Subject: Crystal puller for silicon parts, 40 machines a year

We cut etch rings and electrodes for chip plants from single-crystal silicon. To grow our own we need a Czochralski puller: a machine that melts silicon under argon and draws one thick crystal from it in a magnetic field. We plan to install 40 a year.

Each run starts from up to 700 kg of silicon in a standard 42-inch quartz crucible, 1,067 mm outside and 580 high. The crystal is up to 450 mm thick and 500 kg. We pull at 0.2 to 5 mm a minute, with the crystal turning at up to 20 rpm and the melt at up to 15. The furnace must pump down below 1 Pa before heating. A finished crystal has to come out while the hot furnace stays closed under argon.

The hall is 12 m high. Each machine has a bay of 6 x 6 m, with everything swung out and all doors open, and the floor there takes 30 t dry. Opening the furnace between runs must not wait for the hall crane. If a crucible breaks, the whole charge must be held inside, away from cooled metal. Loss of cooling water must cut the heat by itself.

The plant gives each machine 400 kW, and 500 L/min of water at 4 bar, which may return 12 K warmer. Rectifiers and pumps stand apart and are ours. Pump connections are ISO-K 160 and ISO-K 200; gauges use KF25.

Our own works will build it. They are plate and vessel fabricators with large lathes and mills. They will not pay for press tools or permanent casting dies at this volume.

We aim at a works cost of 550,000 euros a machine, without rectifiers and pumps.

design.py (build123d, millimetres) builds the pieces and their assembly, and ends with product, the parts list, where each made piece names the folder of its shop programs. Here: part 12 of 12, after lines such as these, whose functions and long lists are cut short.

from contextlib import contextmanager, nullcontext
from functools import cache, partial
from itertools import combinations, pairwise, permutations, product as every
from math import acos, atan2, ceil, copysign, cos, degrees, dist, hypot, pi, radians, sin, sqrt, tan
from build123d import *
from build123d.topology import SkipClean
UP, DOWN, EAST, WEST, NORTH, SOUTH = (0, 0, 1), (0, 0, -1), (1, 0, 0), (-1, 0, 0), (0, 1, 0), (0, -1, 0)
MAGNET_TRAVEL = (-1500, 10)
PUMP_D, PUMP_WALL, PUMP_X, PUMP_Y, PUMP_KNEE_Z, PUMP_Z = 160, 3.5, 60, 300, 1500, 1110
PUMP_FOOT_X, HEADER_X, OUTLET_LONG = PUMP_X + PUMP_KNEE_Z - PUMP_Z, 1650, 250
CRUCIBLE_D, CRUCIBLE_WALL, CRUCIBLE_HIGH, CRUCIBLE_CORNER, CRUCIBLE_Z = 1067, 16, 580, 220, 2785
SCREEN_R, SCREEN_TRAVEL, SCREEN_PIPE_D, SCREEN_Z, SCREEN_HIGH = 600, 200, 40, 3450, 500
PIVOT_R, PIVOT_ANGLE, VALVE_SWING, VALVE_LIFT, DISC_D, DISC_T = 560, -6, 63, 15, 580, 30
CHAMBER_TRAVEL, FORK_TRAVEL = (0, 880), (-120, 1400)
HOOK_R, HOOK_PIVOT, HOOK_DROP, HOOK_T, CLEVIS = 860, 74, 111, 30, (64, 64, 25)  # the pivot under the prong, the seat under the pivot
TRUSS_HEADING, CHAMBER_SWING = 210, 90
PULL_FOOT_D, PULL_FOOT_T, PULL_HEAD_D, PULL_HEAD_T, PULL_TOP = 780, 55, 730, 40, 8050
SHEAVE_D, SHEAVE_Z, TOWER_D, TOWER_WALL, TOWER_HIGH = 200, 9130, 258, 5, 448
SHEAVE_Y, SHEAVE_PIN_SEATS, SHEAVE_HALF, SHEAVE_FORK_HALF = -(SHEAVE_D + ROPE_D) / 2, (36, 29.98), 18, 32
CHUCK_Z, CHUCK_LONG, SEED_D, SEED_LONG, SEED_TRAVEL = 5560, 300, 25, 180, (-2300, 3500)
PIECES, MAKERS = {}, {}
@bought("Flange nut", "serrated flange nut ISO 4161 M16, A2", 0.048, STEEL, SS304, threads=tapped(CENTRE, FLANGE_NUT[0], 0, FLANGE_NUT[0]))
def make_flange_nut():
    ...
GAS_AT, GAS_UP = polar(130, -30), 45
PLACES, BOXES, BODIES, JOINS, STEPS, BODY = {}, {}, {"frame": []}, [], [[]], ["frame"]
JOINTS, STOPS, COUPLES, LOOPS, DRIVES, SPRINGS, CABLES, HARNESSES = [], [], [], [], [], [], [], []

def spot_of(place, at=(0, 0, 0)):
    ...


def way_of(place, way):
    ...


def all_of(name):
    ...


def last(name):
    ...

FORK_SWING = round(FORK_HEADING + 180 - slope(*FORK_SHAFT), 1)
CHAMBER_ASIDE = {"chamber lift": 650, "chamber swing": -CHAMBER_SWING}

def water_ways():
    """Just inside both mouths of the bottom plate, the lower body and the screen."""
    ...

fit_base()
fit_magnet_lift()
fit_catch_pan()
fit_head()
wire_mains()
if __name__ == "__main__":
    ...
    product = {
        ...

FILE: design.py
        "pieces": {name: PIECES[name] for name in PLACES},
        "bodies": BODIES,
        "joins": JOINS,
        "joints": JOINTS,
        "stops": STOPS,
        "couples": COUPLES,
        "loops": LOOPS,
        "drives": DRIVES,
        "springs": SPRINGS,
        # Supplies; the two rectifiers, the console and the vacuum pump stand apart, so their lines end on the machine:
        #   heater rectifiers, 60 V 3000 A DC (side) and 45 V 1400 A DC (bottom), each on two heater terminals; magnet rectifier, 100 V 800 A DC, on the stud terminals;
        #   mains, 3 x 380 V 32 A, on the isolator; 24 V 20 A DC from the cabinet's power supply (breaker 1); air, 6 bar, on the valve island;
        #   console, pump and the rectifiers take their signals and enables from the four cabinet sockets.
        "harnesses": [harness.listed() for harness in HARNESSES],
        # The seed's rope, the ladder's chains, and the water hoses: 500 L/min at 4 bar, which ends on the G1 1/2 of the two manifolds.
        "cables": CABLES,
        "tools": [
            {"on": "Crucible-1", "at": [0, 0, CRUCIBLE_Z + CRUCIBLE_WALL], "payload_kg": 1000},
            {"on": "Seed holder-1", "at": [0, 0, CHUCK_Z - CHUCK_LONG], "payload_kg": 600},
            *({"on": hook, "at": spot_of(place, (0, 0, -HOOK_DROP)), "payload_kg": 1000} for hook, place in zip(all_of("Body hook"), PLACES["Body hook"])),
        ],
        "carries": [{"on": ["Tread plate-1"], "newtons": 3000}],  # two fitters with their tools
        "order": STEPS[0],
        "stands": False,
        "mounted": all_of("Foot sole"),
        "show": [
            {"move": {"seed winch": 1200, "seed turn": 360, "crucible turn": -180, "magnet lift": -250}, "seconds": 1},
            {"move": {"seed winch": -1200, "seed turn": 1080, "crucible turn": -540, "crucible lift": 300, "screen lift": SCREEN_TRAVEL, "magnet lift": 0}, "seconds": 1.6},
            {"move": {"valve swing": VALVE_SWING}, "seconds": 0.4},
            {"move": {"valve lift": -VALVE_LIFT, "chamber lift": CHAMBER_ASIDE["chamber lift"], "magnet lift": -500}, "seconds": 0.8},
            {"move": {"catch pan": 90, "magnet lift": -850, "fork lift": 500}, "seconds": 0.5},
            {"move": {"chamber swing": -CHAMBER_SWING, "magnet lift": MAGNET_TRAVEL[0], "fork lift": FORK_TRAVEL[1]}, "seconds": 1.2},
            {"move": {"fork swing": -FORK_SWING}, "seconds": 1},
        ],
        "spec": {
            "grams": 26_000_000,
            "size": [None, None, 9600],
            "volts": 380,
            "watts": 340_000,
            "mbar": 0.01,
            "bar": 4,  # of the cooling water
            "meets": ["argon", "silicon monoxide", "molten silicon"],
            "wetted": [f"{name}-1" for name in ("Crucible", "Seed", "Seed holder", "Seed chuck", "Guide tube", "Screen", "Inner dome", "Throat tube", "Valve disc", "Pull tube", "Pump downpipe")],
            "loads": [
                {"on": "Crucible-1", "newtons": 9800, "way": list(DOWN), "at": [0, 0, CRUCIBLE_Z + CRUCIBLE_WALL]},
                {"on": "Sheave-1", "newtons": 11800, "way": list(DOWN), "at": [0, SHEAVE_Y, SHEAVE_Z + SHEAVE_D / 2]},  # both falls of the rope, with a crystal of 600 kg
                *({"on": hook, "newtons": 9800, "way": list(DOWN), "at": spot_of(place, (0, 0, -HOOK_DROP))} for hook, place in zip(all_of("Body hook"), PLACES["Body hook"])),
                *({"in": f"{name}-1", "bar": 4} for name in ("Lower body jacket", "Main body jacket", "Outer dome", "Throat jacket", "Pull jacket", "Water manifold")),
            ],
            "rpm": 25,
            "range_c": [20, 1600],
            "hot": {"Heater-1": 1600, "Bottom heater-1": 1600},
            "flows": [
                {"of": "argon", "bar": 1, "in": [*GAS_AT, PULL_TOP + 35], "out": [HEADER_X + OUTLET_LONG - 10, 0, PUMP_Z], "open": {"valve swing": 0}, "shut": {"valve swing": VALVE_SWING, "valve lift": -VALVE_LIFT}, "bore": 20},
                *({"of": "water", "bar": 4, "in": list(inlet), "out": list(outlet), "bore": 10} for inlet, outlet in water_ways()),
            ],
            "vacuum": [f"{name}-1" for name in ("Bottom plate", "Lower body shell", "Main body shell", "Inner dome", "Throat tube", "Valve body", "Pull tube", "Winch housing", "Tower tube")],
            "mates": [
                [last("Pump flange"), "ISO-K160 flange", [HEADER_X + OUTLET_LONG, 0, PUMP_Z], list(EAST)],
                *([last(name), mate, spot_of(PLACES[name][-1]), way_of(PLACES[name][-1], UP)] for name, mate in (("Port flange", "ISO-K200 flange"), ("Small flange", "KF25 flange"))),
            ],
        },
    }
